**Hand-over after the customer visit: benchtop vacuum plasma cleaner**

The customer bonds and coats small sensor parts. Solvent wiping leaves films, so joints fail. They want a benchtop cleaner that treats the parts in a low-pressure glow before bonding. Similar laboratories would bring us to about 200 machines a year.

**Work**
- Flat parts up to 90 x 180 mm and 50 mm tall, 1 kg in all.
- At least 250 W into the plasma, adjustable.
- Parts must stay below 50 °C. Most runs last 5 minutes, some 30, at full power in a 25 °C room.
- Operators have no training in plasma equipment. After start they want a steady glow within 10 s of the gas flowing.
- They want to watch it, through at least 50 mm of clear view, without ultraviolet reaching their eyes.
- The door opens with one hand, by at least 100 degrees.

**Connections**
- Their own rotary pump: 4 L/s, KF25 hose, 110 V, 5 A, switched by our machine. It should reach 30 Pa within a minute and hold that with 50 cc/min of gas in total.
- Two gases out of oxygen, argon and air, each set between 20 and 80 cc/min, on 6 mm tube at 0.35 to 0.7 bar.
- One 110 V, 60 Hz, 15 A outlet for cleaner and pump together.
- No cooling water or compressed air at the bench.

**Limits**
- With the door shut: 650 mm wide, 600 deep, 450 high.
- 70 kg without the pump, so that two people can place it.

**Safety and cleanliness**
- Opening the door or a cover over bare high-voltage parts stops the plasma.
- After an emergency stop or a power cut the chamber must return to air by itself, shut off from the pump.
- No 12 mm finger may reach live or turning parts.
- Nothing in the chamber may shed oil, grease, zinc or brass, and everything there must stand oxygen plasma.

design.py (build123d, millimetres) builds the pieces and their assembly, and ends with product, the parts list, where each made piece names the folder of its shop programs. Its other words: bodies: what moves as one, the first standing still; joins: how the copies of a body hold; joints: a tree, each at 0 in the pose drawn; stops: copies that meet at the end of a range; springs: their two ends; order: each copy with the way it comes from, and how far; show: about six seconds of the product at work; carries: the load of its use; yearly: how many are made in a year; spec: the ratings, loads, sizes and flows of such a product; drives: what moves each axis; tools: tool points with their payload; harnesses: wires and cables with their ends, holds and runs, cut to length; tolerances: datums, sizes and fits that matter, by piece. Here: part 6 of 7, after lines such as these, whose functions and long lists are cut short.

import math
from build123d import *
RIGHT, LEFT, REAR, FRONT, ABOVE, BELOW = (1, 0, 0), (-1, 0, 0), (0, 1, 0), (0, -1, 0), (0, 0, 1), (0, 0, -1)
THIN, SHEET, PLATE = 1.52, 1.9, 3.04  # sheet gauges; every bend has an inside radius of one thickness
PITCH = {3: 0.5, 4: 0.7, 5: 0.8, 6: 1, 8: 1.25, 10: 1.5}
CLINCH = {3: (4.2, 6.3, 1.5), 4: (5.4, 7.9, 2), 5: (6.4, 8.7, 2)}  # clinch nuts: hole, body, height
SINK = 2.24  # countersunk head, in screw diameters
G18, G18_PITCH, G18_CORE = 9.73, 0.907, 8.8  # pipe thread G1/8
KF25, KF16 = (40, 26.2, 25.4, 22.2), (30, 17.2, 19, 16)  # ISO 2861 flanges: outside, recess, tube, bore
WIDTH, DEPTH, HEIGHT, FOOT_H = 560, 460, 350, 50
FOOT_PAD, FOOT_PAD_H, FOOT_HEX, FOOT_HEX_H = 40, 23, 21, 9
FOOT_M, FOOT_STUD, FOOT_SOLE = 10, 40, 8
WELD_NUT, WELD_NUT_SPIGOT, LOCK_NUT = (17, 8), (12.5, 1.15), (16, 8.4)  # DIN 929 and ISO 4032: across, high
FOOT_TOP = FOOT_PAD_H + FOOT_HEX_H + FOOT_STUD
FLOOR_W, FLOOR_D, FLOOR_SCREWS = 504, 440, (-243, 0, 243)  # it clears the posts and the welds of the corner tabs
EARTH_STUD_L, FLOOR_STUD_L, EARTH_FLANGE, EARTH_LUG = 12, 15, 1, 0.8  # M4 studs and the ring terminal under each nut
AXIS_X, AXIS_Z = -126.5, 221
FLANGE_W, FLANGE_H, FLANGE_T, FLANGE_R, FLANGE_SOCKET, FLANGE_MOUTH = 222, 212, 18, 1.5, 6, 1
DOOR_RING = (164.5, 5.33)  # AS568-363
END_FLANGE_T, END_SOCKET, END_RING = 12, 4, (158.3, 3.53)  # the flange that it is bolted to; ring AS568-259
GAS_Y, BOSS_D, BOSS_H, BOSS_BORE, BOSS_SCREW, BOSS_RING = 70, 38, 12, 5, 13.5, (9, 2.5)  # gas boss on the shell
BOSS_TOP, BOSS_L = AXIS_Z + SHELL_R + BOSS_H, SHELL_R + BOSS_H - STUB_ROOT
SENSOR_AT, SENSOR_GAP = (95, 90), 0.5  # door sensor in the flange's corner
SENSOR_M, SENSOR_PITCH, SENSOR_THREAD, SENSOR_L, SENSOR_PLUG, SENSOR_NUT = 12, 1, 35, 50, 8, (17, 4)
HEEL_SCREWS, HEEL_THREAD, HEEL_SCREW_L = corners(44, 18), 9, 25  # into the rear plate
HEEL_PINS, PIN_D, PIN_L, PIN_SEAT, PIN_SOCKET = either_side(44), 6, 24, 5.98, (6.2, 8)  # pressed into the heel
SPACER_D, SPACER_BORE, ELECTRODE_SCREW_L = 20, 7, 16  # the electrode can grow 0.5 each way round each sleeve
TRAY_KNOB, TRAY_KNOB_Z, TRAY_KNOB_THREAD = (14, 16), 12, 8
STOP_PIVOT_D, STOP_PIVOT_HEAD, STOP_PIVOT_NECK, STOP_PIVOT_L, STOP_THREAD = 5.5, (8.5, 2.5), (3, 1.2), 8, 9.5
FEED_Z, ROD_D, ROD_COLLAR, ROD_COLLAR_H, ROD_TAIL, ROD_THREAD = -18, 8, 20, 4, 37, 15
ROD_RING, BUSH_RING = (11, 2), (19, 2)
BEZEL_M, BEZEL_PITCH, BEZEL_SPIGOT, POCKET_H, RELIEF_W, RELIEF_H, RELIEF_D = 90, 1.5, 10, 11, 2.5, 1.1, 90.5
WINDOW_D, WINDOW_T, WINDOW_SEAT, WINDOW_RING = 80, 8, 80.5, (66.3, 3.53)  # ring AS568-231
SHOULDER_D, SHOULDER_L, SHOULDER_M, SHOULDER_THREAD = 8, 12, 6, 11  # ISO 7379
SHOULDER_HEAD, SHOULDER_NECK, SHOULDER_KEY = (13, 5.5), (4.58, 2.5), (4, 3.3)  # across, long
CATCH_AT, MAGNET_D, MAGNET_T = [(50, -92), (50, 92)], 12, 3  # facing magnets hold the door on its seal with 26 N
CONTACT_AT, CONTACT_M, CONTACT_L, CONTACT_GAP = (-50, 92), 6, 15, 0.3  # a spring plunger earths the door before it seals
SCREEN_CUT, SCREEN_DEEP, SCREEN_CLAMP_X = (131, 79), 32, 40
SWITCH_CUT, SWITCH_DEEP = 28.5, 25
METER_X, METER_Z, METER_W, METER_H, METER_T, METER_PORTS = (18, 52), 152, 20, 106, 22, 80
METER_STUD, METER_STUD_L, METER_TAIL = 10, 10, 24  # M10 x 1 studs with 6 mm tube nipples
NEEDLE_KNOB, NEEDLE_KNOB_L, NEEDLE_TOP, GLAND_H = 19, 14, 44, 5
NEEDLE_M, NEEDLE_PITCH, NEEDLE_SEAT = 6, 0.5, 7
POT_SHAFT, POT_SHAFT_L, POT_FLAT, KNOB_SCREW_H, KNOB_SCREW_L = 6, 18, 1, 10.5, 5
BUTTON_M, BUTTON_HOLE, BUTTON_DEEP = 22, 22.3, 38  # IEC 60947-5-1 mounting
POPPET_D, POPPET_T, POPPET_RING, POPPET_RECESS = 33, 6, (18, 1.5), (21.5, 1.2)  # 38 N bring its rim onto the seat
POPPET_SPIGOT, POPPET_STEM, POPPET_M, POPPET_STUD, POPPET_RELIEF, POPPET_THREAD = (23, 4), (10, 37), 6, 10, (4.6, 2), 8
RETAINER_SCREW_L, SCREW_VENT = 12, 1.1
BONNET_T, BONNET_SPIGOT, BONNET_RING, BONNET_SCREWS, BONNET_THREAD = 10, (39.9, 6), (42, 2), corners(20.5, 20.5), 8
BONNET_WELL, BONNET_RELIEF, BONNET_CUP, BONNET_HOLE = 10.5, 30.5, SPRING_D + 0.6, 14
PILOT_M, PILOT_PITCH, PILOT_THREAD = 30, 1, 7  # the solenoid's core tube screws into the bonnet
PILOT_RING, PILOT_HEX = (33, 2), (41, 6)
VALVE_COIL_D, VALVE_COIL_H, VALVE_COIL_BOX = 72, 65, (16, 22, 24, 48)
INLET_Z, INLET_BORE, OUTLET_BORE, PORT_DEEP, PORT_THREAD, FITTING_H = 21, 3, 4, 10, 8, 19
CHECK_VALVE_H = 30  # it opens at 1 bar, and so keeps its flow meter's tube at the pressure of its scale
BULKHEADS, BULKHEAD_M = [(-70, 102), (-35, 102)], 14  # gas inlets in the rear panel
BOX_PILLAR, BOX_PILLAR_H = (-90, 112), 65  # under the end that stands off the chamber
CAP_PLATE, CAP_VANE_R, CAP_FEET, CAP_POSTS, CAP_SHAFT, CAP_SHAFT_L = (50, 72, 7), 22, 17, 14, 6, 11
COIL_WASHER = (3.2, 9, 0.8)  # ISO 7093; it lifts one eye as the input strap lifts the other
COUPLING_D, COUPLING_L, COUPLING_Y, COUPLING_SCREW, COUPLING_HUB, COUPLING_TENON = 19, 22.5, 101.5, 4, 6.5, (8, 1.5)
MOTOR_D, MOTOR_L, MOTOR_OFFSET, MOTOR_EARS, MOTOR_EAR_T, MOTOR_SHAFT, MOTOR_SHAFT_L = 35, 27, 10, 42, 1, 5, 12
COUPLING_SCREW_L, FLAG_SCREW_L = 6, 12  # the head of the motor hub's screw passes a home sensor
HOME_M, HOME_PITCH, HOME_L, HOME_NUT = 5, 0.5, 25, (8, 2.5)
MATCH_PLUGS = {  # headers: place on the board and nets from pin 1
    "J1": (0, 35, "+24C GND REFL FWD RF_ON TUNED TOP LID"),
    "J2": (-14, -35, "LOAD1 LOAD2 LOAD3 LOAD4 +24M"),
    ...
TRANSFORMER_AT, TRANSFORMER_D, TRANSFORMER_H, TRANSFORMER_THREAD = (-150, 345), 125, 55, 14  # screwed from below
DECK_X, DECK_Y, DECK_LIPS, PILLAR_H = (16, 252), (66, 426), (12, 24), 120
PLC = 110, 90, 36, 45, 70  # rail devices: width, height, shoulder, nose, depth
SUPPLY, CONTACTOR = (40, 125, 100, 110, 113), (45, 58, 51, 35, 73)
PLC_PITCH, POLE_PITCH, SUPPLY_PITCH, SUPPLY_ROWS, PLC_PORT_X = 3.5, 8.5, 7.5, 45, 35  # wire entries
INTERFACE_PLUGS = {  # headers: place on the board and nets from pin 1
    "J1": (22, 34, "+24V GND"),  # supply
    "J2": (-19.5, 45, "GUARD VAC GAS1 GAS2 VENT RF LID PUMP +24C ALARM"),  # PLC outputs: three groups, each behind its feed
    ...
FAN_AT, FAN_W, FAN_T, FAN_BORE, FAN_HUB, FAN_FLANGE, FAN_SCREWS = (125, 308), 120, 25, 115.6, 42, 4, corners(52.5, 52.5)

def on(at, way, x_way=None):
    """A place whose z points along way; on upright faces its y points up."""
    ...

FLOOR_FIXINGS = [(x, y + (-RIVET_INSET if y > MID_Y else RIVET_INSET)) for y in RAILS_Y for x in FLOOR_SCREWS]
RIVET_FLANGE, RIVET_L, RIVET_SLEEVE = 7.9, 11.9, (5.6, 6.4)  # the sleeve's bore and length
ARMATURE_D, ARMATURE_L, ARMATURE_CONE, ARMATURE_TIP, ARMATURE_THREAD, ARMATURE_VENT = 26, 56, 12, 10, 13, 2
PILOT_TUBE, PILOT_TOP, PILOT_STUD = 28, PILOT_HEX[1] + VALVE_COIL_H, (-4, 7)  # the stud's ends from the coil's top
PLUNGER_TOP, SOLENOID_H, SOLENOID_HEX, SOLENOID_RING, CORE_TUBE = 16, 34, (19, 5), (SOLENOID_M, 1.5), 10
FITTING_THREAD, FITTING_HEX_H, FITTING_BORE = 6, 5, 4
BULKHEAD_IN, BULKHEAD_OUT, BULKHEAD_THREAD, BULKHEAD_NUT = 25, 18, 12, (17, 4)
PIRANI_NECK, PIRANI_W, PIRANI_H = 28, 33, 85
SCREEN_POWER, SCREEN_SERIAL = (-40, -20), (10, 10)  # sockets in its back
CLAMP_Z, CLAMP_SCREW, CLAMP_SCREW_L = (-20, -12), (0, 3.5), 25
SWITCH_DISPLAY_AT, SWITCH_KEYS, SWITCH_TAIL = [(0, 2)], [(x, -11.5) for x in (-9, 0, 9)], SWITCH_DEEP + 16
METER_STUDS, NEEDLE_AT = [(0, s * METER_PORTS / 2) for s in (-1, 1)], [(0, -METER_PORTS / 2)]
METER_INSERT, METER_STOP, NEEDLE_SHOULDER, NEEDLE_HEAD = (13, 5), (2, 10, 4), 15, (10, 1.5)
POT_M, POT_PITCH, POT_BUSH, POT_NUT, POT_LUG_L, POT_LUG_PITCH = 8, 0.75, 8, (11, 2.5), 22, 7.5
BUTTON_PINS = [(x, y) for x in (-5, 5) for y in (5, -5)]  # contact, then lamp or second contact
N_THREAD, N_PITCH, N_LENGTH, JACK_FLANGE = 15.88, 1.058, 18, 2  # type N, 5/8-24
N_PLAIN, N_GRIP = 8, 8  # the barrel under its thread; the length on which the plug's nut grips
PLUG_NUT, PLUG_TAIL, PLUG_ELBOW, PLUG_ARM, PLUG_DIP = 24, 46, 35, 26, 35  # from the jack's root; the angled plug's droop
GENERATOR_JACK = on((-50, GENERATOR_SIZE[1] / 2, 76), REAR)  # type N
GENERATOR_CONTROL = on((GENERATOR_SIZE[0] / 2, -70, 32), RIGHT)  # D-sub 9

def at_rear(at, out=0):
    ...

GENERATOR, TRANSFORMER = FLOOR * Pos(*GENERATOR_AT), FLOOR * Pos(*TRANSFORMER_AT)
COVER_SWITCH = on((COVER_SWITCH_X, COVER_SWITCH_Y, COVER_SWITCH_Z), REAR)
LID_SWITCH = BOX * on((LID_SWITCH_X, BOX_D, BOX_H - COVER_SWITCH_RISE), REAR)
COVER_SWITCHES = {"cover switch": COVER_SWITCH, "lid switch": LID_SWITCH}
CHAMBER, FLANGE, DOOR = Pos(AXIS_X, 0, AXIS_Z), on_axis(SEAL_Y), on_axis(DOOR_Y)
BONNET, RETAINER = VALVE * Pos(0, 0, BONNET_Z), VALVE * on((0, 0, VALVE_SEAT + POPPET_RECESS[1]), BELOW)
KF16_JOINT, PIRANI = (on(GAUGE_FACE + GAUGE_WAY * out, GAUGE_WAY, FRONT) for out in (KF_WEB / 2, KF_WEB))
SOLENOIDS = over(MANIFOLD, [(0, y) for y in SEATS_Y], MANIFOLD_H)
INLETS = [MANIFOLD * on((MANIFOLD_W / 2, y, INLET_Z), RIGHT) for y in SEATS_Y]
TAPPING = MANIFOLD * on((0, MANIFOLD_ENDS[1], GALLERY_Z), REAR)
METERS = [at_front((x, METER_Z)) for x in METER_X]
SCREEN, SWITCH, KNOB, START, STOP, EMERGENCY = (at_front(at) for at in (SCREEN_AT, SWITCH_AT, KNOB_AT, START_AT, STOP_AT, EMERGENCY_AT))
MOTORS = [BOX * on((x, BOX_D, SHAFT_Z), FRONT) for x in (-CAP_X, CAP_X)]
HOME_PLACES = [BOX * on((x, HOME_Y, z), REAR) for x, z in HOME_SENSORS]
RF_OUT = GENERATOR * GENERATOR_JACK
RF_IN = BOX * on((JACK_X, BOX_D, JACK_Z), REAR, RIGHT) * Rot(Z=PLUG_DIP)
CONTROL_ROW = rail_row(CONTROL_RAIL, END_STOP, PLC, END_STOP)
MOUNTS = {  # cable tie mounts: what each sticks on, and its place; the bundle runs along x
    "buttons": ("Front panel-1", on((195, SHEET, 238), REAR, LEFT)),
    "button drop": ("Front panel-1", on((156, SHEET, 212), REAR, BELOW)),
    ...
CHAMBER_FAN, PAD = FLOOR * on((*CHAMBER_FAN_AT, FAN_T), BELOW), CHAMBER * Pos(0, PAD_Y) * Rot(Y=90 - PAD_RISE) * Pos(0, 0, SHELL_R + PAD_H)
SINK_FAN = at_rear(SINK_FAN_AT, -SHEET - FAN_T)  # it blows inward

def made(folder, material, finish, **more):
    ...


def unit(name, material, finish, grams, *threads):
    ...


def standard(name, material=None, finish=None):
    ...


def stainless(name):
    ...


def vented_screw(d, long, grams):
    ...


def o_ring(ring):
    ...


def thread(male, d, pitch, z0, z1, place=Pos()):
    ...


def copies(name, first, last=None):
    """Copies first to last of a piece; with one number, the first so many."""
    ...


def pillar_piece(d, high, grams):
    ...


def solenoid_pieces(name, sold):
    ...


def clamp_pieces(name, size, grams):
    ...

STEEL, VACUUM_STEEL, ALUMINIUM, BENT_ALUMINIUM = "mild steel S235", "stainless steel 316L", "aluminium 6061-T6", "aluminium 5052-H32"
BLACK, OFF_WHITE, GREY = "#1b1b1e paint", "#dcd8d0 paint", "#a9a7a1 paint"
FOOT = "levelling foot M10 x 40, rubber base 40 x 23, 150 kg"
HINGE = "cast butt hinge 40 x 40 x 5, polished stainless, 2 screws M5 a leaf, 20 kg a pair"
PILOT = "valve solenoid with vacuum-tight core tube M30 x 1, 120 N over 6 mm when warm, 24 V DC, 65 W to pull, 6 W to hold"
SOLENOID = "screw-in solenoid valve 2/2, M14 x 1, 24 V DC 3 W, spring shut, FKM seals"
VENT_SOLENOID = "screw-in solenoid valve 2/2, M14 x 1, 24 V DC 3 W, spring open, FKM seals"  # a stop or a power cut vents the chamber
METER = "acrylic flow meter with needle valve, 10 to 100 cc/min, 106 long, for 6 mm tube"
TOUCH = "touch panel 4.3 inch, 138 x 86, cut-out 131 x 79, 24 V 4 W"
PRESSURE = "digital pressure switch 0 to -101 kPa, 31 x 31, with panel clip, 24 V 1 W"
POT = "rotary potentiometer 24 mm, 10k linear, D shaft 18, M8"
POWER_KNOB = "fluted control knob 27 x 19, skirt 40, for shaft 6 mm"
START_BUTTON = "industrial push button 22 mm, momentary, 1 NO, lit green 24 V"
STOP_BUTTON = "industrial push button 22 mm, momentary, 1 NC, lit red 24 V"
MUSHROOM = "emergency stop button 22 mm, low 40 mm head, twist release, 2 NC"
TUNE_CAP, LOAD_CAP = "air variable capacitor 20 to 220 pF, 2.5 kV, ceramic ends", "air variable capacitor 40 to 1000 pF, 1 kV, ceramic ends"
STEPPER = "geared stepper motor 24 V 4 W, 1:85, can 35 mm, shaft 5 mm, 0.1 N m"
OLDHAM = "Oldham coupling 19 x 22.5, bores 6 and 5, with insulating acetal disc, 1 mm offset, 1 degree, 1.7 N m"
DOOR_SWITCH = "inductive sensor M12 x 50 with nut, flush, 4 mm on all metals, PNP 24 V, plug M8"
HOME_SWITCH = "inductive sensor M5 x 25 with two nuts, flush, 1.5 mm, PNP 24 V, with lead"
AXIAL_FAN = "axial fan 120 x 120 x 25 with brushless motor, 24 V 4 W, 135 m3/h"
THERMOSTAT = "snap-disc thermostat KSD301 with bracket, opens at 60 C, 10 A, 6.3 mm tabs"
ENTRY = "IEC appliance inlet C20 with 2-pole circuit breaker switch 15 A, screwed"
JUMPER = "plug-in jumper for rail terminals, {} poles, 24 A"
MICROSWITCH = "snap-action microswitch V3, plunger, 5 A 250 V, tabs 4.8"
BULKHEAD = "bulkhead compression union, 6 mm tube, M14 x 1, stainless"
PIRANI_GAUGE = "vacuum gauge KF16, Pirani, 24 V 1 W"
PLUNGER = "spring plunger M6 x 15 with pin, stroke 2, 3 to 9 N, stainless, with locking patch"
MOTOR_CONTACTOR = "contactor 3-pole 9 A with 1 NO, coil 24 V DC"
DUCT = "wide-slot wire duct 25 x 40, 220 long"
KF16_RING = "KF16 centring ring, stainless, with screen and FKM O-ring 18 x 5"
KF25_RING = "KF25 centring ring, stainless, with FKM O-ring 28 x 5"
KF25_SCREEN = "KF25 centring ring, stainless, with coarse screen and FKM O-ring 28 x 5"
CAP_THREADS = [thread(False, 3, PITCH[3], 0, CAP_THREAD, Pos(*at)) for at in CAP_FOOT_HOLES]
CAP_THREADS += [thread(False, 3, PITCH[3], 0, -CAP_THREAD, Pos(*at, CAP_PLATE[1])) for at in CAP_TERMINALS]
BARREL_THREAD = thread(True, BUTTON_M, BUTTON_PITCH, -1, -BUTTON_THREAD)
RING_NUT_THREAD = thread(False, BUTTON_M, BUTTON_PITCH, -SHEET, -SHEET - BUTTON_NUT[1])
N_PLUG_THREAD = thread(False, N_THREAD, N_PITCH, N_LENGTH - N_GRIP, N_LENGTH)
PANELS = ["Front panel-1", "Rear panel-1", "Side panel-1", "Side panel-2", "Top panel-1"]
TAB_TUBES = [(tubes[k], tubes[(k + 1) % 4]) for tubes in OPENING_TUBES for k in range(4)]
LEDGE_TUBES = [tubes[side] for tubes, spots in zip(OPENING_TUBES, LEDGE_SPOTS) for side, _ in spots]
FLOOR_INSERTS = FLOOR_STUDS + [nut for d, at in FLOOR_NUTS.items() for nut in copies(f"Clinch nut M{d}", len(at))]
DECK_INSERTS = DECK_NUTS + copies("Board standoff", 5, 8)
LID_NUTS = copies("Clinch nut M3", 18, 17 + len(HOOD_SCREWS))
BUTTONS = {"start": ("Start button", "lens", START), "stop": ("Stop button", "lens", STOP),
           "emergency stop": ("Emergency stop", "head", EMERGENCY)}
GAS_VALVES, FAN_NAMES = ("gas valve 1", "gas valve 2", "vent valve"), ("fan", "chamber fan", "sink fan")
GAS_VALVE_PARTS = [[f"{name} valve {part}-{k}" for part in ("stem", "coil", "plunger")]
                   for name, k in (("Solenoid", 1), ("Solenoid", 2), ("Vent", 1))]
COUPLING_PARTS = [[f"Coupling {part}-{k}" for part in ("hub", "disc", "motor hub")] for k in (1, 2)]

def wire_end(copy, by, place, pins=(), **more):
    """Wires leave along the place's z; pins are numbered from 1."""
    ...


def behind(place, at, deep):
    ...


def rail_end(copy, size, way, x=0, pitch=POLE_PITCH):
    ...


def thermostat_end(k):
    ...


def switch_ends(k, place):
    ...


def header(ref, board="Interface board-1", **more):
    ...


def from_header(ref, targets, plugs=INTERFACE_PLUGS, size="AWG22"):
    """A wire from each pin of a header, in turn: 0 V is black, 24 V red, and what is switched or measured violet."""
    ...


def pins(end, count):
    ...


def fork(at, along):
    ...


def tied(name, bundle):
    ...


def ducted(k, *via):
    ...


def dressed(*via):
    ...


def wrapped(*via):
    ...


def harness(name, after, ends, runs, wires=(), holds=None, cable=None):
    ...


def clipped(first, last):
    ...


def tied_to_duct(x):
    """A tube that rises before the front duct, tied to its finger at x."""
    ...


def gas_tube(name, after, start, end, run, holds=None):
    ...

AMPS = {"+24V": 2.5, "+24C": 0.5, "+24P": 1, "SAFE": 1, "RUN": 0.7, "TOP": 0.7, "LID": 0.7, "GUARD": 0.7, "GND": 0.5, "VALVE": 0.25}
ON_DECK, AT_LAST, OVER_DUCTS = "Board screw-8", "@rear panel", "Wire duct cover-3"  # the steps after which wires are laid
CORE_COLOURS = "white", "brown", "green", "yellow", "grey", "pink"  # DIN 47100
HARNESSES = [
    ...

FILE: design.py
    harness("PLC outputs", ON_DECK, {**header("J2", keyed="label"), "plc": rail_end("PLC-1", PLC, REAR, 1.5 * PLC_PITCH, PLC_PITCH)},
            [ducted(2, "J2", 0, [175, 208, 238], [170, 220, 231], [168, 232, 230], [92, 232, 230], "plc")],
            from_header("J2", pins("plc", 10))),
    harness("Contactor coils", OVER_DUCTS,
            {**header("J5"), "main": rail_end("Main contactor-1", CONTACTOR, FRONT, 1.5 * POLE_PITCH),
             "pump": rail_end("Pump contactor-1", CONTACTOR, FRONT, 1.5 * POLE_PITCH)},
            [wrapped("J5", 115, [165, 205, 250], "y"), dressed("y", 0, "pump"), dressed("y", 0, [135, 292, 252], [72, 292, 250], "main")],
            from_header("J5", pins("main", 2) + pins("pump", 2), size="AWG22 600 V"), {"y": fork((147, 275, 250), REAR)}),
    harness("Buttons", OVER_DUCTS,
            {**header("J11", keyed="label"),
             **{name: wire_end(f"{piece} contacts-1", "ferrule", behind(place, (0, 0), BUTTON_DEEP), BUTTON_PINS)
                for name, (piece, _, place) in zip(("start", "stop", "emergency"), BUTTONS.values())}},
            [wrapped("J11", 148, [213, 108, 252], [214, 30, 244], "t1"), wrapped("t1", 54, "t2"), wrapped("t2", 80, [156, 20, 172], "y"),
             dressed("y", 0, [180, 61, 180], "start"), dressed("y", 0, [185, 66, 128], "stop"),
             dressed("y", 0, [126, 66, 128], "emergency")],
            from_header("J11", "emergency.1 stop.2 start.1 start.2 start.3 start.4 stop.3 stop.4 emergency.3 emergency.4".split())
            + [["STOP", "emergency.2", "stop.1", "AWG22 violet", AMPS["SAFE"]]],
            {"t1": tied("buttons", 7), "t2": tied("button drop", 7), "y": fork((156, 48, 155), REAR)}),
    harness("Instruments", OVER_DUCTS,
            {**header("J10"),
             "knob": wire_end("Potentiometer-1", "solder", KNOB * on((0, -POT_LUG_L, -SHEET - 5.5), FRONT), pitch=POT_LUG_PITCH),
             "screen": wire_end("Touch screen case-1", "pluggable 5.08 2", behind(SCREEN, SCREEN_POWER, SCREEN_DEEP)),
             "pressure": wire_end("Pressure switch case-1", "lead", behind(SWITCH, (0, -11), SWITCH_DEEP), pitch=2)},
            [wrapped("J10", 100, [170, 112, 256], "y1"), dressed("y1", 0, [115, 52, 258], [108, 66, 274], "screen"),
             wrapped("y1", 85, [130, 25, 242], "tie"), wrapped("tie", 19, "y2"),
             dressed("y2", 0, [72, 14, 215], [92, 14, 155], [116, 9, 150], "knob"),
             dressed("y2", 0, [45, 25, 255], [35, 42, 280], "pressure")],
            from_header("J10", pins("knob", 3)[::-1] + pins("screen", 2) + pins("pressure", 3)),
            {"y1": fork((145, 66, 253), FRONT), "tie": tied("instruments", 5.5), "y2": fork((82, 11, 238), LEFT)}),
    harness("Screen serial lead", OVER_DUCTS,
            {"screen": wire_end("Touch screen case-1", "D-sub 9", behind(SCREEN, SCREEN_SERIAL, SCREEN_DEEP)),
             "plc": wire_end("PLC-1", "RJ45", CONTROL_ROW[1] * Pos(PLC_PORT_X, 0, PLC[4]))},
            [["screen", 130, [135, 130, 335], "plc"]], cable={"kind": "serial data cable", "d": 4, "amps": 0.1}),
    harness("Chamber", AT_LAST,
            {**header("J9"),
             **{name: wire_end(coil, "lead", place * on((16, 0, 24), RIGHT), pitch=2)
                for name, (_, coil, _), place in zip(("gas1", "gas2", "vent"), GAS_VALVE_PARTS, SOLENOIDS)},
             "vacuum": wire_end("Vacuum valve solenoid-1", "lead", BONNET * Pos(VALVE_COIL_D / 2 + 7, 0, VALVE_COIL_BOX[3]), pitch=2),
             "door": wire_end("Door sensor-1", "M8 3", behind(FLANGE, SENSOR_AT, SENSOR_GAP + SENSOR_L)),
             "fan": wire_end("Fan frame-2", "lead", CHAMBER_FAN * on((FAN_W / 2 - 0.2, 0, FAN_T / 2), RIGHT), pitch=2),
             "thermostat": thermostat_end(1)},
            [ducted(1, "J9", 0, [212, 116, 235], [210, 103, 235], [210, 92, 219], [208, 76, 217], [20, 78, 217], "y1"),
             wrapped("y1", 46, "y4"), dressed("y4", 0, [-21, 92, 163], "vacuum"),
             dressed("y4", 0, [-36, 64, 130], [-40, 66, 92], "floor"), dressed("floor", 0, [-42, 112, 89], "fan"), wrapped("y1", 60, "y2"),
             dressed("y2", 0, [-10, 96, 288], [-2, 122, 290], "thermostat"),
             dressed("y2", 0, [-33, 84, 305], "door"), wrapped("y2", 105, [-60, 80, 290], [-92, 72, 303], "tie"), wrapped("tie", 21, "y3"),
             dressed("y3", 0, [-92, 52, 362], "gas1"), dressed("y3", 0, [-92, 88, 362], "gas2"),
             dressed("y3", 0, [-88, 85, 356], [-92, 114, 362], "vent")],
            from_header("J9", [pin for name in ("gas1", "gas2", "vent", "vacuum") for pin in pins(name, 2)]
                        + ["door.1", "door.4", "door.3"]  # IEC 60947-5-2: supply, output, 0 V
                        + pins("fan", 2) + pins("thermostat", 2)),
            {"y1": fork((0, 80, 219), LEFT), "y2": fork((-32, 82, 265), ABOVE), "tie": tied("valves", 5.5),
             "y3": fork((-96, GAS_Y, BOSS_TOP + 35), ABOVE),
             "y4": fork((-22, 80, 185), BELOW), "floor": tied("chamber fan", 3.5)}),
    harness("Gauge and match", AT_LAST,
            {**header("J3"), **header("J4"), "match": header("J1", "Match board-1")["J1"],
             "gauge": wire_end("Pirani gauge head-1", "D-sub 9", PIRANI * Pos(0, 0, PIRANI_H)), "thermostat": thermostat_end(2),
             "fan": wire_end("Fan frame-3", "lead", SINK_FAN * on((0.2 - FAN_W / 2, 0, FAN_T / 2), LEFT), pitch=2)},
            [dressed("J3", 0, [200, 208, 236], "y1"), dressed("J4", 0, [195, 198, 238], "y1"),
             ducted(2, "y1", 0, [188, 239, 218], [30, 237, 218], "y2"),
             dressed("y2", 0, [-14, 232, 250], [-14, 230, 290], "head"), dressed("head", 0, [70, 228, 360], [84, 214, 368], "gauge"),
             dressed("y2", 0, [-14, 256, 245], [-20, 290, 253], "tie"), wrapped("tie", 20, "y3"),
             dressed("y3", 0, [-40, 378, 268], [-41, 350, 274], "thermostat"), wrapped("y3", 60, "y4"),
             dressed("y4", 0, [-42, 444, 275], "fan"), dressed("y4", 0, [-48, 446, 240], [-80, 448, 233], [-120, 442, 231], "match")],
            from_header("J3", pins("gauge", 3) + pins("thermostat", 2) + pins("fan", 2)) + from_header("J4", pins("match", 8)),
            {"y1": fork((190, 220, 228), REAR), "y2": fork((4, 237, 219), LEFT), "head": tied("gauge head", 3.5), "tie": tied("gauge", 8),
             "y3": fork((-39.5, 360, 253), REAR), "y4": fork((-39.5, 419, 253), REAR)}),
    *[harness(f"{name} motor", "Board screw-4",
              {**header(ref, "Match board-1", keyed="label"),
               "motor": wire_end(f"Match motor case-{k}", "lead",
                                 MOTORS[k - 1] * on((0, -MOTOR_OFFSET - MOTOR_D / 2 - 3, -14.5), FRONT), pitch=1.5)},
              [[ref, 95, [AXIS_X + side * 42, 428, 140], "motor"]], from_header(ref, pins("motor", 5), MATCH_PLUGS, "AWG26"))
      for name, ref, k, side in (("Tune", "J3", 1, -1), ("Load", "J2", 2, 1))],
    *[harness(f"{name} home lead", "Board screw-4",
              {**header(ref, "Match board-1", keyed="label"),
               "sensor": wire_end(f"Home sensor-{k}", "lead", HOME_PLACES[k - 1] * Pos(0, 0, HOME_L), pitch=1.3)},
              [dressed(ref, 0, by, "sensor")], from_header(ref, pins("sensor", 3), MATCH_PLUGS, "AWG26"))
      for name, ref, k, by in (("Tune", "J6", 1, [-168, 436, 205]), ("Load", "J5", 2, [-86, 436, 194]))],
    harness("Lid switch lead", "Board screw-4", {**header("J7", "Match board-1"), **switch_ends(2, LID_SWITCH)},
            [dressed("J7", 0, [-152, 434, 228], "y"), dressed("y", 0, [-200, 425, 199], [-198, 406, 198], "common"),
             dressed("y", 0, [-255, 422, 231], [-255, 404, 231], "open")],
            from_header("J7", ["common.1", "open.1"], MATCH_PLUGS), {"y": fork((-180, 436, 226), LEFT)}),
    harness("Generator control", AT_LAST,
            {**header("J12"), "generator": wire_end("RF generator-1", "D-sub 9", GENERATOR * GENERATOR_CONTROL, exit=list(ABOVE))},
            [["J12", 148, [233, 152, 270], "tie", 70, "generator"]], holds={"tie": tied("generator control", 5)},
            cable={"kind": "6x0.14 screened cable", "d": 5,
                   "cores": [[net, str(k), str(k), colour, 0.02]
                             for k, (net, colour) in enumerate(zip(INTERFACE_PLUGS["J12"][2].split(), CORE_COLOURS), 1)]}),
    harness("Fan lead", OVER_DUCTS,
            {**header("J6"),
             "fan": wire_end("Fan frame-1", "lead",
                             on((FAN_AT[0] + FAN_W / 2 - 0.2, DEPTH - SHEET - FAN_T / 2, FAN_AT[1]), RIGHT), pitch=2)},
            [{"via": ["J6", 148, [218, 222, 248], [240, 275, 250], "t1", 148, [238, 425, 290], "t2", 38, "fan"], "cover": "twisted"}],
            from_header("J6", pins("fan", 2)),
            {"t1": tied("fan lead", 3.5), "t2": tied("fan", 3.5)}),
    harness("Cover switch lead", OVER_DUCTS, {**header("J7"), **switch_ends(1, COVER_SWITCH)},
            [{"via": ["J7", 135, "y"], "cover": "twisted"}, dressed("y", 0, "common"), dressed("y", 0, [186, 240, 372], "open")],
            from_header("J7", ["common.1", "open.1"], size="AWG24"), {"y": fork((238, 236, 338), ABOVE)}),

    harness("RF lead", "Angled RF plug-1",
            {"generator": wire_end("RF generator-1", "N", RF_OUT * Pos(0, 0, PLUG_TAIL), drawn="Straight RF plug-1"),
             "match": wire_end("RF jack-1", "N", RF_IN * on((PLUG_ARM, 0, PLUG_ELBOW), RIGHT), drawn="Angled RF plug-1")},
            [["generator", 125, "tie", 80, "match"]], holds={"tie": tied("RF lead", 5)},
            cable={"kind": "RG-400 coax", "d": 5, "amps": 2.5}),
    *[gas_tube(f"Gas {k} supply", AT_LAST, (f"Gas bulkhead-{k}", behind(at_rear(BULKHEADS[k - 1]), (0, 0), BULKHEAD_IN)),
               (f"Flow meter stud-{2 * k - 1}", behind(METERS[k - 1], METER_STUDS[0], METER_TAIL)),
               [first, "c1", 86, "c2", 121, "c3", last], clipped(3 * k - 2, 3 * k))
      for k, first, last in ((1, 140, 115), (2, 125, 120))],
    *[gas_tube(f"Gas {k} feed", "@front panel", (f"Flow meter stud-{2 * k}", behind(METERS[k - 1], METER_STUDS[1], METER_TAIL)),
               (f"Check valve-{k}", INLETS[k - 1] * Pos(0, 0, CHECK_VALVE_H)), run, tied_to_duct(x))
      for k, x, run in ((1, 22.5, [60, "tie", 160, [20, 58, 265], [-25, 52, 322]]),
                        (2, 58, [60, "tie", 195, [57, 60, 265], [0, 85, 324]]))],
    gas_tube("Pressure tapping", "@front panel", ("Tapping fitting-1", TAPPING * Pos(0, 0, FITTING_H)),
             ("Pressure switch case-1", behind(SWITCH, (0, 0), SWITCH_TAIL)), [290, [-70, 198, 320]]),
]

product = {
    "name": "Benchtop vacuum plasma cleaner",
    "yearly": 200,
    "pieces": {
        "Post": made("post", STEEL, BLACK),
        "Top rail": made("top_rail", STEEL, BLACK),
        "Top side rail": made("top_side_rail", STEEL, BLACK),
        "Bottom rail": made("bottom_rail", STEEL, BLACK),
        "Bottom side rail": made("bottom_side_rail", STEEL, BLACK),
        "Corner tab": made("corner_tab", STEEL, BLACK),
        "Foot plug": made("foot_plug", STEEL, BLACK),
        "Switch bracket": made("switch_bracket", STEEL, BLACK),
        "Floor": made("floor", STEEL, "zinc steel"),
        "Front panel": made("front_panel", "steel DC01", OFF_WHITE),
        "Rear panel": made("rear_panel", "steel DC01", OFF_WHITE),
        "Side panel": made("side_panel", "steel DC01", OFF_WHITE),
        "Top panel": made("top_panel", "steel DC01", GREY),
        "Chamber flange": made("chamber_flange", VACUUM_STEEL, "stainless",
                               threads=[thread(False, SENSOR_M, SENSOR_PITCH, 0, -FLANGE_T, Pos(*SENSOR_AT))]),
        "Chamber shell": made("chamber_shell", VACUUM_STEEL, "stainless"),
        "Rear plate": made("rear_plate", ALUMINIUM, "aluminium"),
        "Pump stub": made("pump_stub", VACUUM_STEEL, "stainless"),
        "Gauge stub": made("gauge_stub", VACUUM_STEEL, "stainless"),
        "Gas boss": made("gas_boss", VACUUM_STEEL, "stainless"),
        "Cassette heel": made("cassette_heel", ALUMINIUM, "aluminium"),
        "Front cradle": made("front_cradle", "stainless steel 304", "stainless"),
        "Rear cradle": made("rear_cradle", "stainless steel 304", "stainless"),
        "Pump pipe": made("pump_pipe", VACUUM_STEEL, "stainless"),
        "Port plate": made("port_plate", "stainless steel 304", "stainless"),
        "Gas manifold": made("gas_manifold", ALUMINIUM, "aluminium"),
        "Electrode spacer": made("electrode_spacer", "ceramic AlN", "light grey ceramic"),
        "Electrode": made("electrode", BENT_ALUMINIUM, "aluminium"),
        "Sample tray": made("sample_tray", BENT_ALUMINIUM, "aluminium"),
        "Tray stop": made("tray_stop", "stainless steel 304", "stainless"),
        "Tray stop pivot": made("tray_stop_pivot", VACUUM_STEEL, "stainless",
                                threads=[thread(True, 4, PITCH[4], -STOP_PIVOT_NECK[1], -STOP_PIVOT_L)]),
        "Feedthrough rod": made("feedthrough_rod", VACUUM_STEEL, "stainless",
                                threads=[thread(True, ROD_D, PITCH[ROD_D], ROD_THREAD - ROD_TAIL, -ROD_TAIL)]),
        "Feedthrough bush": made("feedthrough_bush", "ceramic machinable", "white ceramic"),
        "Feedthrough cap": made("feedthrough_cap", "ceramic machinable", "white ceramic"),
        "Hinge strip": made("hinge_strip", ALUMINIUM, "anodised aluminium"),
        "Door": made("door", ALUMINIUM, "anodised aluminium", threads=[thread(False, BEZEL_M, BEZEL_PITCH, 0, RELIEF_W - POCKET_H)]),
        "Window bezel": made("window_bezel", ALUMINIUM, "anodised aluminium",
                             threads=[thread(True, BEZEL_M, BEZEL_PITCH, -RELIEF_W, -BEZEL_SPIGOT)]),
        "Window": made("window", "quartz glass", "clear"),
        "Window cushion": made("window_cushion", "PTFE", "white plastic"),
        "Match box": made("match_box", BENT_ALUMINIUM, "aluminium"),
        "Match lid": made("match_lid", BENT_ALUMINIUM, "aluminium"),
        "Match coil": made("match_coil", "copper", "silver"),
        "Output strap": made("output_strap", "copper", "silver"),
        "Input strap": made("input_strap", "copper", "silver"),
        "Earth strap": made("earth_strap", "copper", "silver"),
        "Stem guide": made("stem_guide", "PEEK", "#c2ad86 plastic"),
        "Control deck": made("control_deck", "galvanised steel DX51D", "zinc steel"),
        "Match board": made("match_board", "FR4", "green plastic"),
        "Interface board": made("interface_board", "FR4", "green plastic"),
        "Vacuum valve body": made("vacuum_valve_body", VACUUM_STEEL, "stainless"),
        "Valve stub": made("valve_stub", VACUUM_STEEL, "stainless"),
        "Vacuum valve poppet": made("vacuum_valve_poppet", VACUUM_STEEL, "stainless",
                                    threads=[thread(True, POPPET_M, PITCH[POPPET_M], POPPET_RELIEF[1], POPPET_STUD,
                                                    Pos(0, 0, POPPET_STEM[1]))]),
        "Seal retainer": made("seal_retainer", VACUUM_STEEL, "stainless"),
        "Valve spring": made("valve_spring", "stainless steel 304", "stainless"),
        "Valve bonnet": made("valve_bonnet", ALUMINIUM, "aluminium",
                             threads=[thread(False, PILOT_M, PILOT_PITCH, 0, RELIEF_W - BONNET_WELL)]),
        "Electrode shield": made("electrode_shield", ALUMINIUM, "aluminium"),
        "Thermostat pad": made("thermostat_pad", VACUUM_STEEL, "stainless"),
        "UV filter": made("uv_filter", "PC", "#b414f5 clear"),
        "Pump bellows": made("pump_bellows", VACUUM_STEEL, "stainless"),
        "Panel ledge": made("panel_ledge", STEEL, BLACK),
        "Shelf": made("shelf", ALUMINIUM, "aluminium"),
        "Well cover": made("well_cover", BENT_ALUMINIUM, "aluminium"),
        "Electrode sleeve": made("electrode_sleeve", "ceramic Al2O3", "white ceramic"),
        "Valve stand": made("valve_stand", "stainless steel 304", "stainless"),
        "Window bed": made("window_bed", "PTFE", "white plastic"),
        "Strip liner": made("strip_liner", "PTFE", "white plastic"),

        "Foot pad": unit(FOOT, "rubber NBR", "black rubber", 30),
        "Foot stud": unit(FOOT, "zinc steel", "zinc steel", 60,
                          thread(True, FOOT_M, PITCH[FOOT_M], FOOT_PAD_H + FOOT_HEX_H, FOOT_TOP)),
        "Foot weld nut": unit("hexagon weld nut M10, DIN 929, bare steel", STEEL, BLACK, 11,
                              thread(False, FOOT_M, PITCH[FOOT_M], -WELD_NUT[1], WELD_NUT_SPIGOT[1])),
        "Hinge fixed leaf": unit(HINGE, "stainless steel 316", "chrome", 36),
        "Hinge door leaf": unit(HINGE, "stainless steel 316", "chrome", 28),
        "Rear flange": made("rear_flange", VACUUM_STEEL, "stainless"),
        "Heat sink": made("heat_sink", "aluminium 6063-T6", "aluminium"),
        "Sink hood": made("sink_hood", BENT_ALUMINIUM, "aluminium"),
        "Strip screw": unit("shoulder screw 8 x 12, M6, ISO 7379, stainless, with thread lock", "stainless steel 304", "stainless", 12,
                            thread(True, SHOULDER_M, PITCH[SHOULDER_M], -SHOULDER_NECK[1], -SHOULDER_THREAD)),
        "Strip bush": unit("flanged plain bearing 8 x 10 x 8, flange 13, dry-running polymer", "acetal (POM)", "grey plastic", 0.4),
        "Door sensor": unit(DOOR_SWITCH, "brass", "nickel", 25, thread(True, SENSOR_M, SENSOR_PITCH, 0, -SENSOR_THREAD)),
        "Door sensor nut": unit(DOOR_SWITCH, "brass", "nickel", 4.6, thread(False, SENSOR_M, SENSOR_PITCH, 0, SENSOR_NUT[1])),
        "Door contact": unit(PLUNGER, "stainless steel 304", "stainless", 2.4, thread(True, CONTACT_M, PITCH[CONTACT_M], 0, -CONTACT_L)),
        "Door contact pin": unit(PLUNGER, "stainless steel 304", "stainless", 0.3),
        "Chamber thermostat": unit(THERMOSTAT, "phenolic", "black plastic", 4.6),
        "Thermostat bracket": unit(THERMOSTAT, "zinc steel", "zinc steel", 1.5),

        "Cover switch": unit(MICROSWITCH, "pbt", "black plastic", 6.1),
        "Cover switch plunger": unit(MICROSWITCH, "pbt", "red plastic", 0.1),
        "Vacuum valve solenoid": unit(PILOT, "copper and steel", "black paint", 1350),
        "Valve core tube": unit(PILOT, "stainless steel 304", "stainless", 67, thread(True, PILOT_M, PILOT_PITCH, 0, -PILOT_THREAD)),
        "Valve pole": unit(PILOT, "stainless steel 430", "stainless", 105, thread(True, CORE_TUBE, 1, *PILOT_STUD, Pos(0, 0, PILOT_TOP))),
        "Valve armature": unit(PILOT, "stainless steel 430", "stainless", 197,
                               thread(False, POPPET_M, PITCH[POPPET_M], 0, ARMATURE_THREAD)),
        "Armature band": unit(PILOT, "PTFE", "white plastic", 0.9),
        "Poppet seal": unit("O-ring {} x {}, FKM, 60 Shore A".format(*POPPET_RING), "rubber FKM", "black rubber", 0.2),
        "Cassette screw": vented_screw(5, HEEL_SCREW_L, 5.4),
        "Electrode terminal screw": vented_screw(5, 10, 3.2),
        "Tray knob screw": vented_screw(4, 8, 1.8),
        "Tray knob": unit("ceramic knob 14 x 16, thread M4, unglazed steatite", "ceramic steatite", "white ceramic", 4.4,
                          thread(False, 4, PITCH[4], 0, TRAY_KNOB_THREAD)),
        "Electrode spring washer": unit("conical spring washer M3, DIN 6796, 3.2 x 7 x 0.6, stainless", "stainless spring steel 301",
                                        "stainless", 0.14),
        "Retainer screw": unit("vented countersunk socket screw M4 x 12, for vacuum, with locking patch", "stainless steel 316",
                               "stainless", 1.4,
                               thread(True, 4, PITCH[4], (1 - SINK) * 4 / 2, -RETAINER_SCREW_L)),
        "KF25 screen ring": unit(KF25_SCREEN, "stainless steel 304", "stainless", 8.3),
        "KF25 screen seal": unit(KF25_SCREEN, "rubber FKM", "black rubber", 3.8),
        "KF25 centring ring": unit(KF25_RING, "stainless steel 304", "stainless", 7.6),
        "KF25 seal": unit(KF25_RING, "rubber FKM", "black rubber", 3.8),
        **clamp_pieces("KF25", KF25, 26),
        "KF16 centring ring": unit(KF16_RING, "stainless steel 304", "stainless", 2.5),
        "KF16 seal": unit(KF16_RING, "rubber FKM", "black rubber", 2.6),
        **clamp_pieces("KF16", KF16, 21),
        "Pirani gauge port": unit(PIRANI_GAUGE, "stainless steel 304", "stainless", 37),
        "Pirani gauge head": unit(PIRANI_GAUGE, "aluminium and plastics", "grey paint", 70),
        **solenoid_pieces("Solenoid", SOLENOID),
        **solenoid_pieces("Vent", VENT_SOLENOID),
        "Check valve": unit("poppet check valve G1/8, 6 mm tube, opens at 1 bar, FKM seals, cleaned for oxygen",
                            "stainless steel 316", "stainless", 28, thread(True, G18, G18_PITCH, 0, -FITTING_THREAD)),
        "Tapping fitting": unit("compression fitting G1/8, 6 mm tube, FKM seal", "stainless steel 316", "stainless", 15,
                                thread(True, G18, G18_PITCH, 0, -FITTING_THREAD)),
        "Vent filter": unit("sintered vent filter G1/8, 10 micron", "stainless steel 316", "stainless", 12,
                            thread(True, G18, G18_PITCH, 0, -FITTING_THREAD)),
        "Gas bulkhead": unit(BULKHEAD, "stainless steel 316", "stainless", 38, thread(True, BULKHEAD_M, 1, 0, -BULKHEAD_THREAD)),
        "Gas bulkhead nut": unit(BULKHEAD, "stainless steel 316", "stainless", 3, thread(False, BULKHEAD_M, 1, 0, BULKHEAD_NUT[1])),
        "Tube clip": unit("P-clip for 6 mm tube, nylon, screw M4", "PA6", "black plastic", 0.7),
        "Touch screen case": unit(TOUCH, "ABS", "#33363c plastic", 210),
        "Touch screen glass": unit(TOUCH, "glass", "#d8f6fa plastic", 26),
        "Touch screen LED": unit(TOUCH, "PC", "#b9e6c3 plastic", 0.03),
        "Touch screen clamp": unit(TOUCH, "zinc steel", "zinc steel", 5, thread(False, 3, PITCH[3], *CLAMP_Z, Pos(*CLAMP_SCREW))),
        "Pressure switch case": unit(PRESSURE, "pbt", "#e2e0da plastic", 34),
        "Pressure switch display": unit(PRESSURE, "acrylic", "#8c1612 plastic", 0.7),
        "Pressure switch key": unit(PRESSURE, "pbt", "dark grey plastic", 0.04),
        "Pressure switch clip": unit(PRESSURE, "acetal (POM)", "black plastic", 5),
        "Flow meter body": unit(METER, "acrylic", "clear", 52,
                                thread(False, METER_STUD, 1, METER_T, METER_T - GLAND_H - 1, Pos(*NEEDLE_AT[0]))),
        "Flow meter stud": unit(METER, "brass", "nickel", 14, thread(True, METER_STUD, 1, 0, -METER_STUD_L)),
        "Flow meter stop": unit(METER, "acetal (POM)", "dark grey plastic", 0.4),
        "Flow meter plug": unit(METER, "acrylic", "clear", 0.7),
        "Flow meter gland": unit(METER, "brass", "nickel", 9, thread(False, NEEDLE_M, NEEDLE_PITCH, -GLAND_H, GLAND_H),
                                 thread(True, METER_STUD, 1, 0, -GLAND_H)),
        "Flow meter needle": unit(METER, "stainless steel 316", "stainless", 7,
                                  thread(True, NEEDLE_M, NEEDLE_PITCH, NEEDLE_SHOULDER, NEEDLE_TOP - NEEDLE_KNOB_L)),
        "Flow meter knob": unit(METER, "ABS", "black plastic", 3.5),
        "Flow meter float": unit(METER, "glass", "black plastic", 0.04),
        "Potentiometer": unit(POT, "zinc steel", "zinc steel", 20, thread(True, POT_M, POT_PITCH, 1 - SHEET, POT_BUSH - SHEET)),
        "Potentiometer shaft": unit(POT, "aluminium", "aluminium", 1.7),
        "Potentiometer nut": unit(POT, "brass", "nickel", 1.2, thread(False, POT_M, POT_PITCH, 0, POT_NUT[1])),
        "Power knob": unit(POWER_KNOB, "bakelite", "black plastic", 15,
                           thread(False, 3, PITCH[3], POT_SHAFT / 2, 10, on((0, 0, KNOB_SCREW_H), FRONT))),
        "Power knob cap": unit(POWER_KNOB, "aluminium", "aluminium", 0.6),
        "Start button bezel": unit(START_BUTTON, "zinc", "chrome", 30, BARREL_THREAD),
        "Start button lens": unit(START_BUTTON, "PC", "#19e6b0 plastic", 3),
        "Start button nut": unit(START_BUTTON, "PA6", "grey plastic", 1.5, RING_NUT_THREAD),
        "Start button contacts": unit(START_BUTTON, "PA6", "grey plastic", 30),
        "Stop button bezel": unit(STOP_BUTTON, "zinc", "chrome", 30, BARREL_THREAD),
        "Stop button lens": unit(STOP_BUTTON, "PC", "#7a0c1c plastic", 3),
        "Stop button nut": unit(STOP_BUTTON, "PA6", "grey plastic", 1.5, RING_NUT_THREAD),
        "Stop button contacts": unit(STOP_BUTTON, "PA6", "grey plastic", 30),
        "Emergency stop bezel": unit(MUSHROOM, "PA6", "#e8a81c plastic", 12, BARREL_THREAD),
        "Emergency stop head": unit(MUSHROOM, "PA6", "#c4222c plastic", 14),
        "Emergency stop nut": unit(MUSHROOM, "PA6", "grey plastic", 1.5, RING_NUT_THREAD),
        "Emergency stop contacts": unit(MUSHROOM, "PA6", "grey plastic", 28),
        "Tune capacitor stator": unit(TUNE_CAP, "aluminium and steatite", "aluminium", 155, *CAP_THREADS),
        "Tune capacitor rotor": unit(TUNE_CAP, "aluminium", "aluminium", 32),
        "Load capacitor stator": unit(LOAD_CAP, "aluminium and steatite", "aluminium", 165, *CAP_THREADS),
        "Load capacitor rotor": unit(LOAD_CAP, "aluminium", "aluminium", 38),
        "Match motor case": unit(STEPPER, "zinc steel", "zinc steel", 90),
        "Match motor shaft": unit(STEPPER, "brass", "brass", 2.6),
        **{f"Coupling {hub}": unit(OLDHAM, "aluminium", "aluminium", 5,
                                   thread(False, 3, PITCH[3], shaft / 2, COUPLING_D / 2, on((0, 0, COUPLING_SCREW), REAR)))
           for hub, shaft in (("hub", CAP_SHAFT), ("motor hub", MOTOR_SHAFT))},
        "Coupling disc": unit(OLDHAM, "acetal (POM)", "black plastic", 3),
        "Home sensor": unit(HOME_SWITCH, "stainless steel 304", "stainless", 3, thread(True, HOME_M, HOME_PITCH, 0, HOME_L)),
        "Home sensor nut": unit(HOME_SWITCH, "stainless steel 304", "stainless", 0.7, thread(False, HOME_M, HOME_PITCH, 0, HOME_NUT[1])),
        "RF jack": unit("N jack 50 ohm, square flange, solder pin", "brass", "nickel", 32,
                        thread(True, N_THREAD, N_PITCH, N_PLAIN, N_LENGTH)),
        "RF generator": unit("RF generator module 13.56 MHz, 300 W into 50 ohm, 220 V 550 VA, with fan and thermal cut-out",
                             "aluminium and electronics", "aluminium", 5000,
                             thread(True, N_THREAD, N_PITCH, N_PLAIN, N_LENGTH, GENERATOR_JACK)),
        "Straight RF plug": unit("N plug 50 ohm, straight, crimped on RG-400", "brass", "nickel", 30, N_PLUG_THREAD),
        "Angled RF plug": unit("N plug 50 ohm, right angle, crimped on RG-400", "brass", "nickel", 48, N_PLUG_THREAD),
        "Mains transformer": unit("toroidal autotransformer 110/220 V 750 VA, potted centre with blind M6 insert, with thermal fuse",
                                  "copper and steel", "black plastic", 3400, thread(False, 6, PITCH[6], 0, TRANSFORMER_THREAD)),
        "Line filter": unit("mains line filter 250 V 16 A, chassis type, 6.3 mm tabs", "tinned steel", "zinc steel", 190),
        "Deck pillar": pillar_piece(5, PILLAR_H, 51),
        "Match box pillar": pillar_piece(4, BOX_PILLAR_H, 21),
        "Control DIN rail": unit("top-hat rail 35 x 7.5, 128 long", "zinc steel", "zinc steel", 47),
        "Power DIN rail": unit("top-hat rail 35 x 7.5, 220 long", "zinc steel", "zinc steel", 82),
        "Rail end stop": unit("screw end clamp for 35 mm rail", "PA6", "grey plastic", 9),
        "PLC": unit("PLC CPU, 14 in, 10 out, 2 analogue in, 110 wide, 24 V 12 W", "PC V0", "light grey plastic", 415),
        "Power supply": unit("rail power supply 100 to 240 V in, 24 V 5 A 120 W out, screw terminals", "PA6-GF30 V0",
                             "light grey plastic", 432),
        "Main contactor": unit(MOTOR_CONTACTOR, "PA6-GF30 V0", "light grey plastic", 180),
        "Pump contactor": unit(MOTOR_CONTACTOR, "PA6-GF30 V0", "light grey plastic", 180),
        "Generator breaker": unit("circuit breaker 1-pole D6 230 V", "PA6-GF30 V0", "white plastic", 100),
        "Pump breaker": unit("circuit breaker 1-pole C10 230 V", "PA6-GF30 V0", "white plastic", 100),
        "Rail terminal": unit("screw feed-through rail terminal, 2.5 mm2, 24 A", "PA6-GF30 V0", "light grey plastic", 7.3),
        "Earth terminal": unit("rail earth terminal 2.5 mm2", "PA6-GF30 V0", "#9cc428 plastic", 10),
        "Wire duct": unit(DUCT, "PVC", "grey plastic", 32),
        "Wire duct cover": unit(DUCT, "PVC", "grey plastic", 13),
        "Line jumper": unit(JUMPER.format(3), "copper", "tin", 3.4),
        "Line jumper grip": unit(JUMPER.format(3), "PA6 V0", "red plastic", 0.25),
        "Neutral jumper": unit(JUMPER.format(2), "copper", "tin", 2.3),
        "Neutral jumper grip": unit(JUMPER.format(2), "PA6 V0", "blue plastic", 0.17),
        "Grommet": unit("rubber grommet 20 x 15 for 2 mm sheet", "rubber EPDM", "black rubber", 2.3),
        "Tie mount": unit("self-adhesive cable tie mount 19 x 19", "PA6", "white plastic", 0.9),
        "Fan frame": unit(AXIAL_FAN, "pbt", "black plastic", 100),
        "Fan rotor": unit(AXIAL_FAN, "pbt", "dark grey plastic", 70),
        "Fan guard": unit("finger guard for a 120 mm fan, plastic, holes 105 square", "ABS V0", "black plastic", 28),
        "Mains inlet": unit(ENTRY, "PA6 V0", "black plastic", 55),
        "Mains rocker": unit(ENTRY, "PC V0", "red plastic", 1.5),
        "Pump socket": unit("IEC appliance outlet F, 10 A, screwed, 6.3 mm tabs", "PA6 V0", "black plastic", 20),
        "Rivet nut": unit("blind rivet nut M5, reduced head, sheet 0.5-3, steel", "zinc steel", "zinc steel", 1.64,
                          thread(False, 5, PITCH[5], -RIVET_SLEEVE[1], -RIVET_L)),
        "Earth lock washer": unit("spring lock washer M4, DIN 127 B, 4.1 x 7.6 x 0.9", "zinc steel", "zinc steel", 0.19),
        "Earth tab": unit("weld-on earth tab 6.3 x 0.8, for capacitor discharge, steel, copper plated", STEEL, "copper plated steel", 1),
        "Earth stud": unit("weld stud M4 x 12, ISO 13918 PT, steel 4.8, copper plated", STEEL, "copper plated steel", 1.04,
                           thread(True, 4, PITCH[4], 1.5, EARTH_STUD_L)),

        "Door seal": o_ring(DOOR_RING), "Window seal": o_ring(WINDOW_RING), "Manifold seal": o_ring(BOSS_RING),
        "Rod seal": o_ring(ROD_RING), "Bush seal": o_ring(BUSH_RING), "Rear seal": o_ring(END_RING),
        "Bonnet seal": o_ring(BONNET_RING), "Core tube seal": o_ring(PILOT_RING), "Stem seal": o_ring(SOLENOID_RING),
        **{f"Clinch nut M{d}": standard(f"CLINCH M{d}") for d in CLINCH},
        **{f"{name} screw": stainless("ISO7045 M4x8") for name in ("Panel", "Pillar", "Line filter", "Rail", "Duct", "Clip")},
        **{f"{name} screw": stainless("ISO7380 M5x10") for name in ("Cradle", "Port foot", "Match box", "Generator", "Deck")},
        **{f"{name} screw": stainless("ISO7045 M3x6")
           for name in ("Port", "Lid", "Hood", "Capacitor", "Jack", "Board", "Thermostat", "Well cover")},
        "Motor screw with thread lock": stainless("ISO7045 M3x6"),
        "Floor screw": stainless("ISO7380 M5x16"),
        "Foot lock nut": standard("ISO4032 M10"),
        "Cover switch screw": stainless("ISO7045 M3x16"),
        "Cover switch nut": standard("ISO4032 M3"),
        "Touch screen screw": standard("ISO7045 M3x25"),
        "Flange screw": stainless("ISO4762 M6x12"),
        "Rear plate screw": stainless("ISO4762 M6x20"),
        "Catch magnet": standard(f"MAGNET {MAGNET_D}x{MAGNET_T}"),
        "Hinge screw": stainless("ISO10642 M5x16"),
        "Heel pin": stainless(f"ISO2338 {PIN_D}x{PIN_L}"),
        "Electrode screw": stainless(f"ISO10642 M3x{ELECTRODE_SCREW_L}"),
        "Electrode nut": stainless("ISO4032 M3"),
        "Valve stand screw": stainless("ISO4762 M4x12"),
        "Valve stand washer": stainless("ISO7089 M4"),
        "Stand foot screw": stainless("ISO7380 M5x12"),
        "Feedthrough washer": stainless("ISO7089 M8"),
        "Feedthrough wave washer": standard("DIN137 M8"),
        "Feedthrough nut": standard("ISO4035 M8", "brass C360", "brass"),
        "Manifold screw": stainless("ISO4762 M4x35"),
        **{f"{name} screw": stainless("ISO4762 M4x16") for name in ("Bonnet", "Heat sink")},
        "Coil nut": standard("ISO4035 M10x1"),
        "Flow meter nut": standard("ISO4035 M10x1"),
        "Knob set screw": standard("ISO4026 M3x5"),
        "Coupling set screw": stainless(f"ISO4026 M3x{COUPLING_SCREW_L}"),
        "Flag screw": standard(f"ISO4762 M3x{FLAG_SCREW_L}"),
        "Terminal screw": stainless("ISO4762 M3x6"),
        "Match coil screw": stainless("ISO4762 M3x8"),
        "Match coil washer": unit("large washer for M3, {} x {} x {}, brass".format(*COIL_WASHER), "brass", "brass", 0.4),
        "Board standoff": standard("STANDOFF M3x10"),
        "Transformer screw": standard("ISO4762 M6x16"),
        "Transformer washer": standard("ISO7089 M6"),
        "Fan screw": stainless("ISO7045 M4x35"),
        "Chamber fan screw": stainless("ISO4762 M4x35"),
        "Fan nut": standard("ISO4032 M4"),
        "Floor earth stud": standard(f"STUD M4x{FLOOR_STUD_L}"),
        "Earth nut": standard("ISO4032 M4"),
        "Socket screw": stainless("ISO10642 M3x10"),
        "Socket nut": standard("ISO4032 M3"),
    },
    "bodies": {
        "cabinet": ["Post-1"],
        "door float": ["Hinge strip-1", *copies("Hinge fixed leaf", 2), *copies("Hinge screw", 4)],
        "door": ["Door-1", "Window bezel-1", "Window bed-1", "Window-1", "Window cushion-1", "UV filter-1", "Window seal-1",
                 *copies("Hinge door leaf", 2), *copies("Hinge screw", 5, 8), *copies("Catch magnet", 3, 4)],
        "tray": ["Sample tray-1", "Tray knob-1", "Tray knob screw-1"],
        "tray stop": ["Tray stop-1"],
        "door contact": ["Door contact pin-1"],
        "vacuum valve": ["Vacuum valve poppet-1", "Poppet seal-1", "Seal retainer-1", "Retainer screw-1", "Valve armature-1",
                         "Armature band-1"],
        **{name: [plunger] for name, (_, _, plunger) in zip(GAS_VALVES, GAS_VALVE_PARTS)},
        **{name.lower(): [f"{name} capacitor rotor-1", *COUPLING_PARTS[k - 1], f"Match motor shaft-{k}", f"Coupling set screw-{k}",
                          f"Flag screw-{k}"] for k, name in enumerate(("Tune", "Load"), 1)},
        **{name: [f"Fan rotor-{k}"] for k, name in enumerate(FAN_NAMES, 1)},
        "power knob": ["Power knob-1", "Power knob cap-1", "Knob set screw-1", "Potentiometer shaft-1"],
        **{f"needle {k}": [f"Flow meter needle-{k}", f"Flow meter knob-{k}"] for k in (1, 2)},
        **{f"float {k}": [f"Flow meter float-{k}"] for k in (1, 2)},
        **{name: [f"{piece} {head}-1"] for name, (piece, head, _) in BUTTONS.items()},
        "mains switch": ["Mains rocker-1"],
        **{name: [f"Cover switch plunger-{k}"] for k, name in enumerate(COVER_SWITCHES, 1)},
        **{f"foot {k}": [f"Foot stud-{k}", f"Foot pad-{k}", f"Foot lock nut-{k}"] for k in (1, 2, 3, 4)},
    },
    "joins": [
        *[[a, b, "weld"] for a, b in TAB_TUBES],  # MIG, ground flush outside
        *[["Bottom rail-2", rail, "weld"] for rail in copies("Bottom side rail", 2)],
        *[[f"Corner tab-{k}", tube, "weld"] for k, tubes in enumerate(TAB_TUBES, 1) for tube in tubes],
        *[[f"Panel ledge-{k}", tube, "weld"] for k, tube in enumerate(LEDGE_TUBES, 1)],  # three stitches each, from inside
        *[[f"Foot plug-{k}", f"Post-{k}", "weld"] for k in (1, 2, 3, 4)],
        *[[f"Foot weld nut-{k}", f"Foot plug-{k}", "weld"] for k in (1, 2, 3, 4)],
        ["Switch bracket-1", "Top side rail-2", "weld"],
        *[[stud, panel, "weld"]
          for stud, panel in zip(copies("Earth stud", 3) + copies("Earth tab", 3), PANELS[:2] + PANELS[1:])],  # capacitor discharge
        *[[f"Rivet nut-{k + 1}", f"Bottom rail-{k // len(FLOOR_SCREWS) + 1}", "crimp"] for k in range(len(FLOOR_FIXINGS))],
        *[[nut, "Floor-1", "press"] for nut in FLOOR_INSERTS],
        *[[nut, "Control deck-1", "press"] for nut in DECK_INSERTS],
        *[[nut, "Match box-1", "press"] for nut in copies("Clinch nut M3", 17) + copies("Board standoff", 4)],
        *[[nut, "Match lid-1", "press"] for nut in LID_NUTS],
        *[[piece, "Chamber shell-1", "weld"]
          for piece in ("Chamber flange-1", "Rear flange-1", "Pump stub-1", "Gauge stub-1", "Gas boss-1", "Thermostat pad-1",
                        "Rear cradle-1")],  # TIG, argon backed
        *[[pin, "Cassette heel-1", "press"] for pin in copies("Heel pin", 2)],
        ["Pump stub-3", "Pump pipe-1", "weld"], ["Port plate-1", "Pump stub-3", "weld"],
        *[["Pump bellows-1", tube, "weld"] for tube in ("Pump stub-2", "Pump pipe-1")],  # laser, round each cuff
        *[[stub, "Vacuum valve body-1", "weld"] for stub in copies("Valve stub", 2)],
        ["Input strap-1", "RF jack-1", "solder"],
        ["Valve armature-1", "Vacuum valve poppet-1", "glue"],  # thread lock
        *[[f"Catch magnet-{k}", "Chamber flange-1" if k < 3 else "Door-1", "glue"]
          for k in (1, 2, 3, 4)],  # epoxy; all north poles to the front
        *[[clamp, flange, "clamp"]
          for clamp, flanges in (("KF25 clamp-1", ("Pump stub-1", "Valve stub-2")), ("KF25 clamp-2", ("Pump stub-2", "Valve stub-1")),
                                 ("KF16 clamp-1", ("Gauge stub-1", "Pirani gauge port-1"))) for flange in flanges],
        *[[f"Rail end stop-{k}", "Control DIN rail-1" if k < 3 else "Power DIN rail-1", "clamp"] for k in (1, 2, 3, 4)],
        *[[f"Wire duct cover-{k}", f"Wire duct-{k}", "snap"] for k in (1, 2, 3)],
        ["Line jumper-1", "Rail terminal-2", "press"], ["Neutral jumper-1", "Rail terminal-4", "press"],  # sprung pins
        *[[f"Tie mount-{k}", face, "glue"] for k, (face, _) in enumerate(MOUNTS.values(), 1)],
        # These parts come fitted in their bought units, in ways that only their makers know
        *[[part, "Touch screen case-1", "glue"] for part in ["Touch screen glass-1", *copies("Touch screen LED", 3)]],
        *[[part, "Pressure switch case-1", "glue"]
          for part in ["Pressure switch display-1", *copies("Pressure switch key", 3)]],
        *[[f"Flow meter knob-{k}", f"Flow meter needle-{k}", "press"] for k in (1, 2)],
        *[[f"Flow meter plug-{k}", f"Flow meter body-{k}", "glue"] for k in (1, 2)],
        ["Pressure switch clip-1", "Pressure switch case-1", "snap"],
        ["Valve pole-1", "Valve core tube-1", "weld"],  # laser
    ],
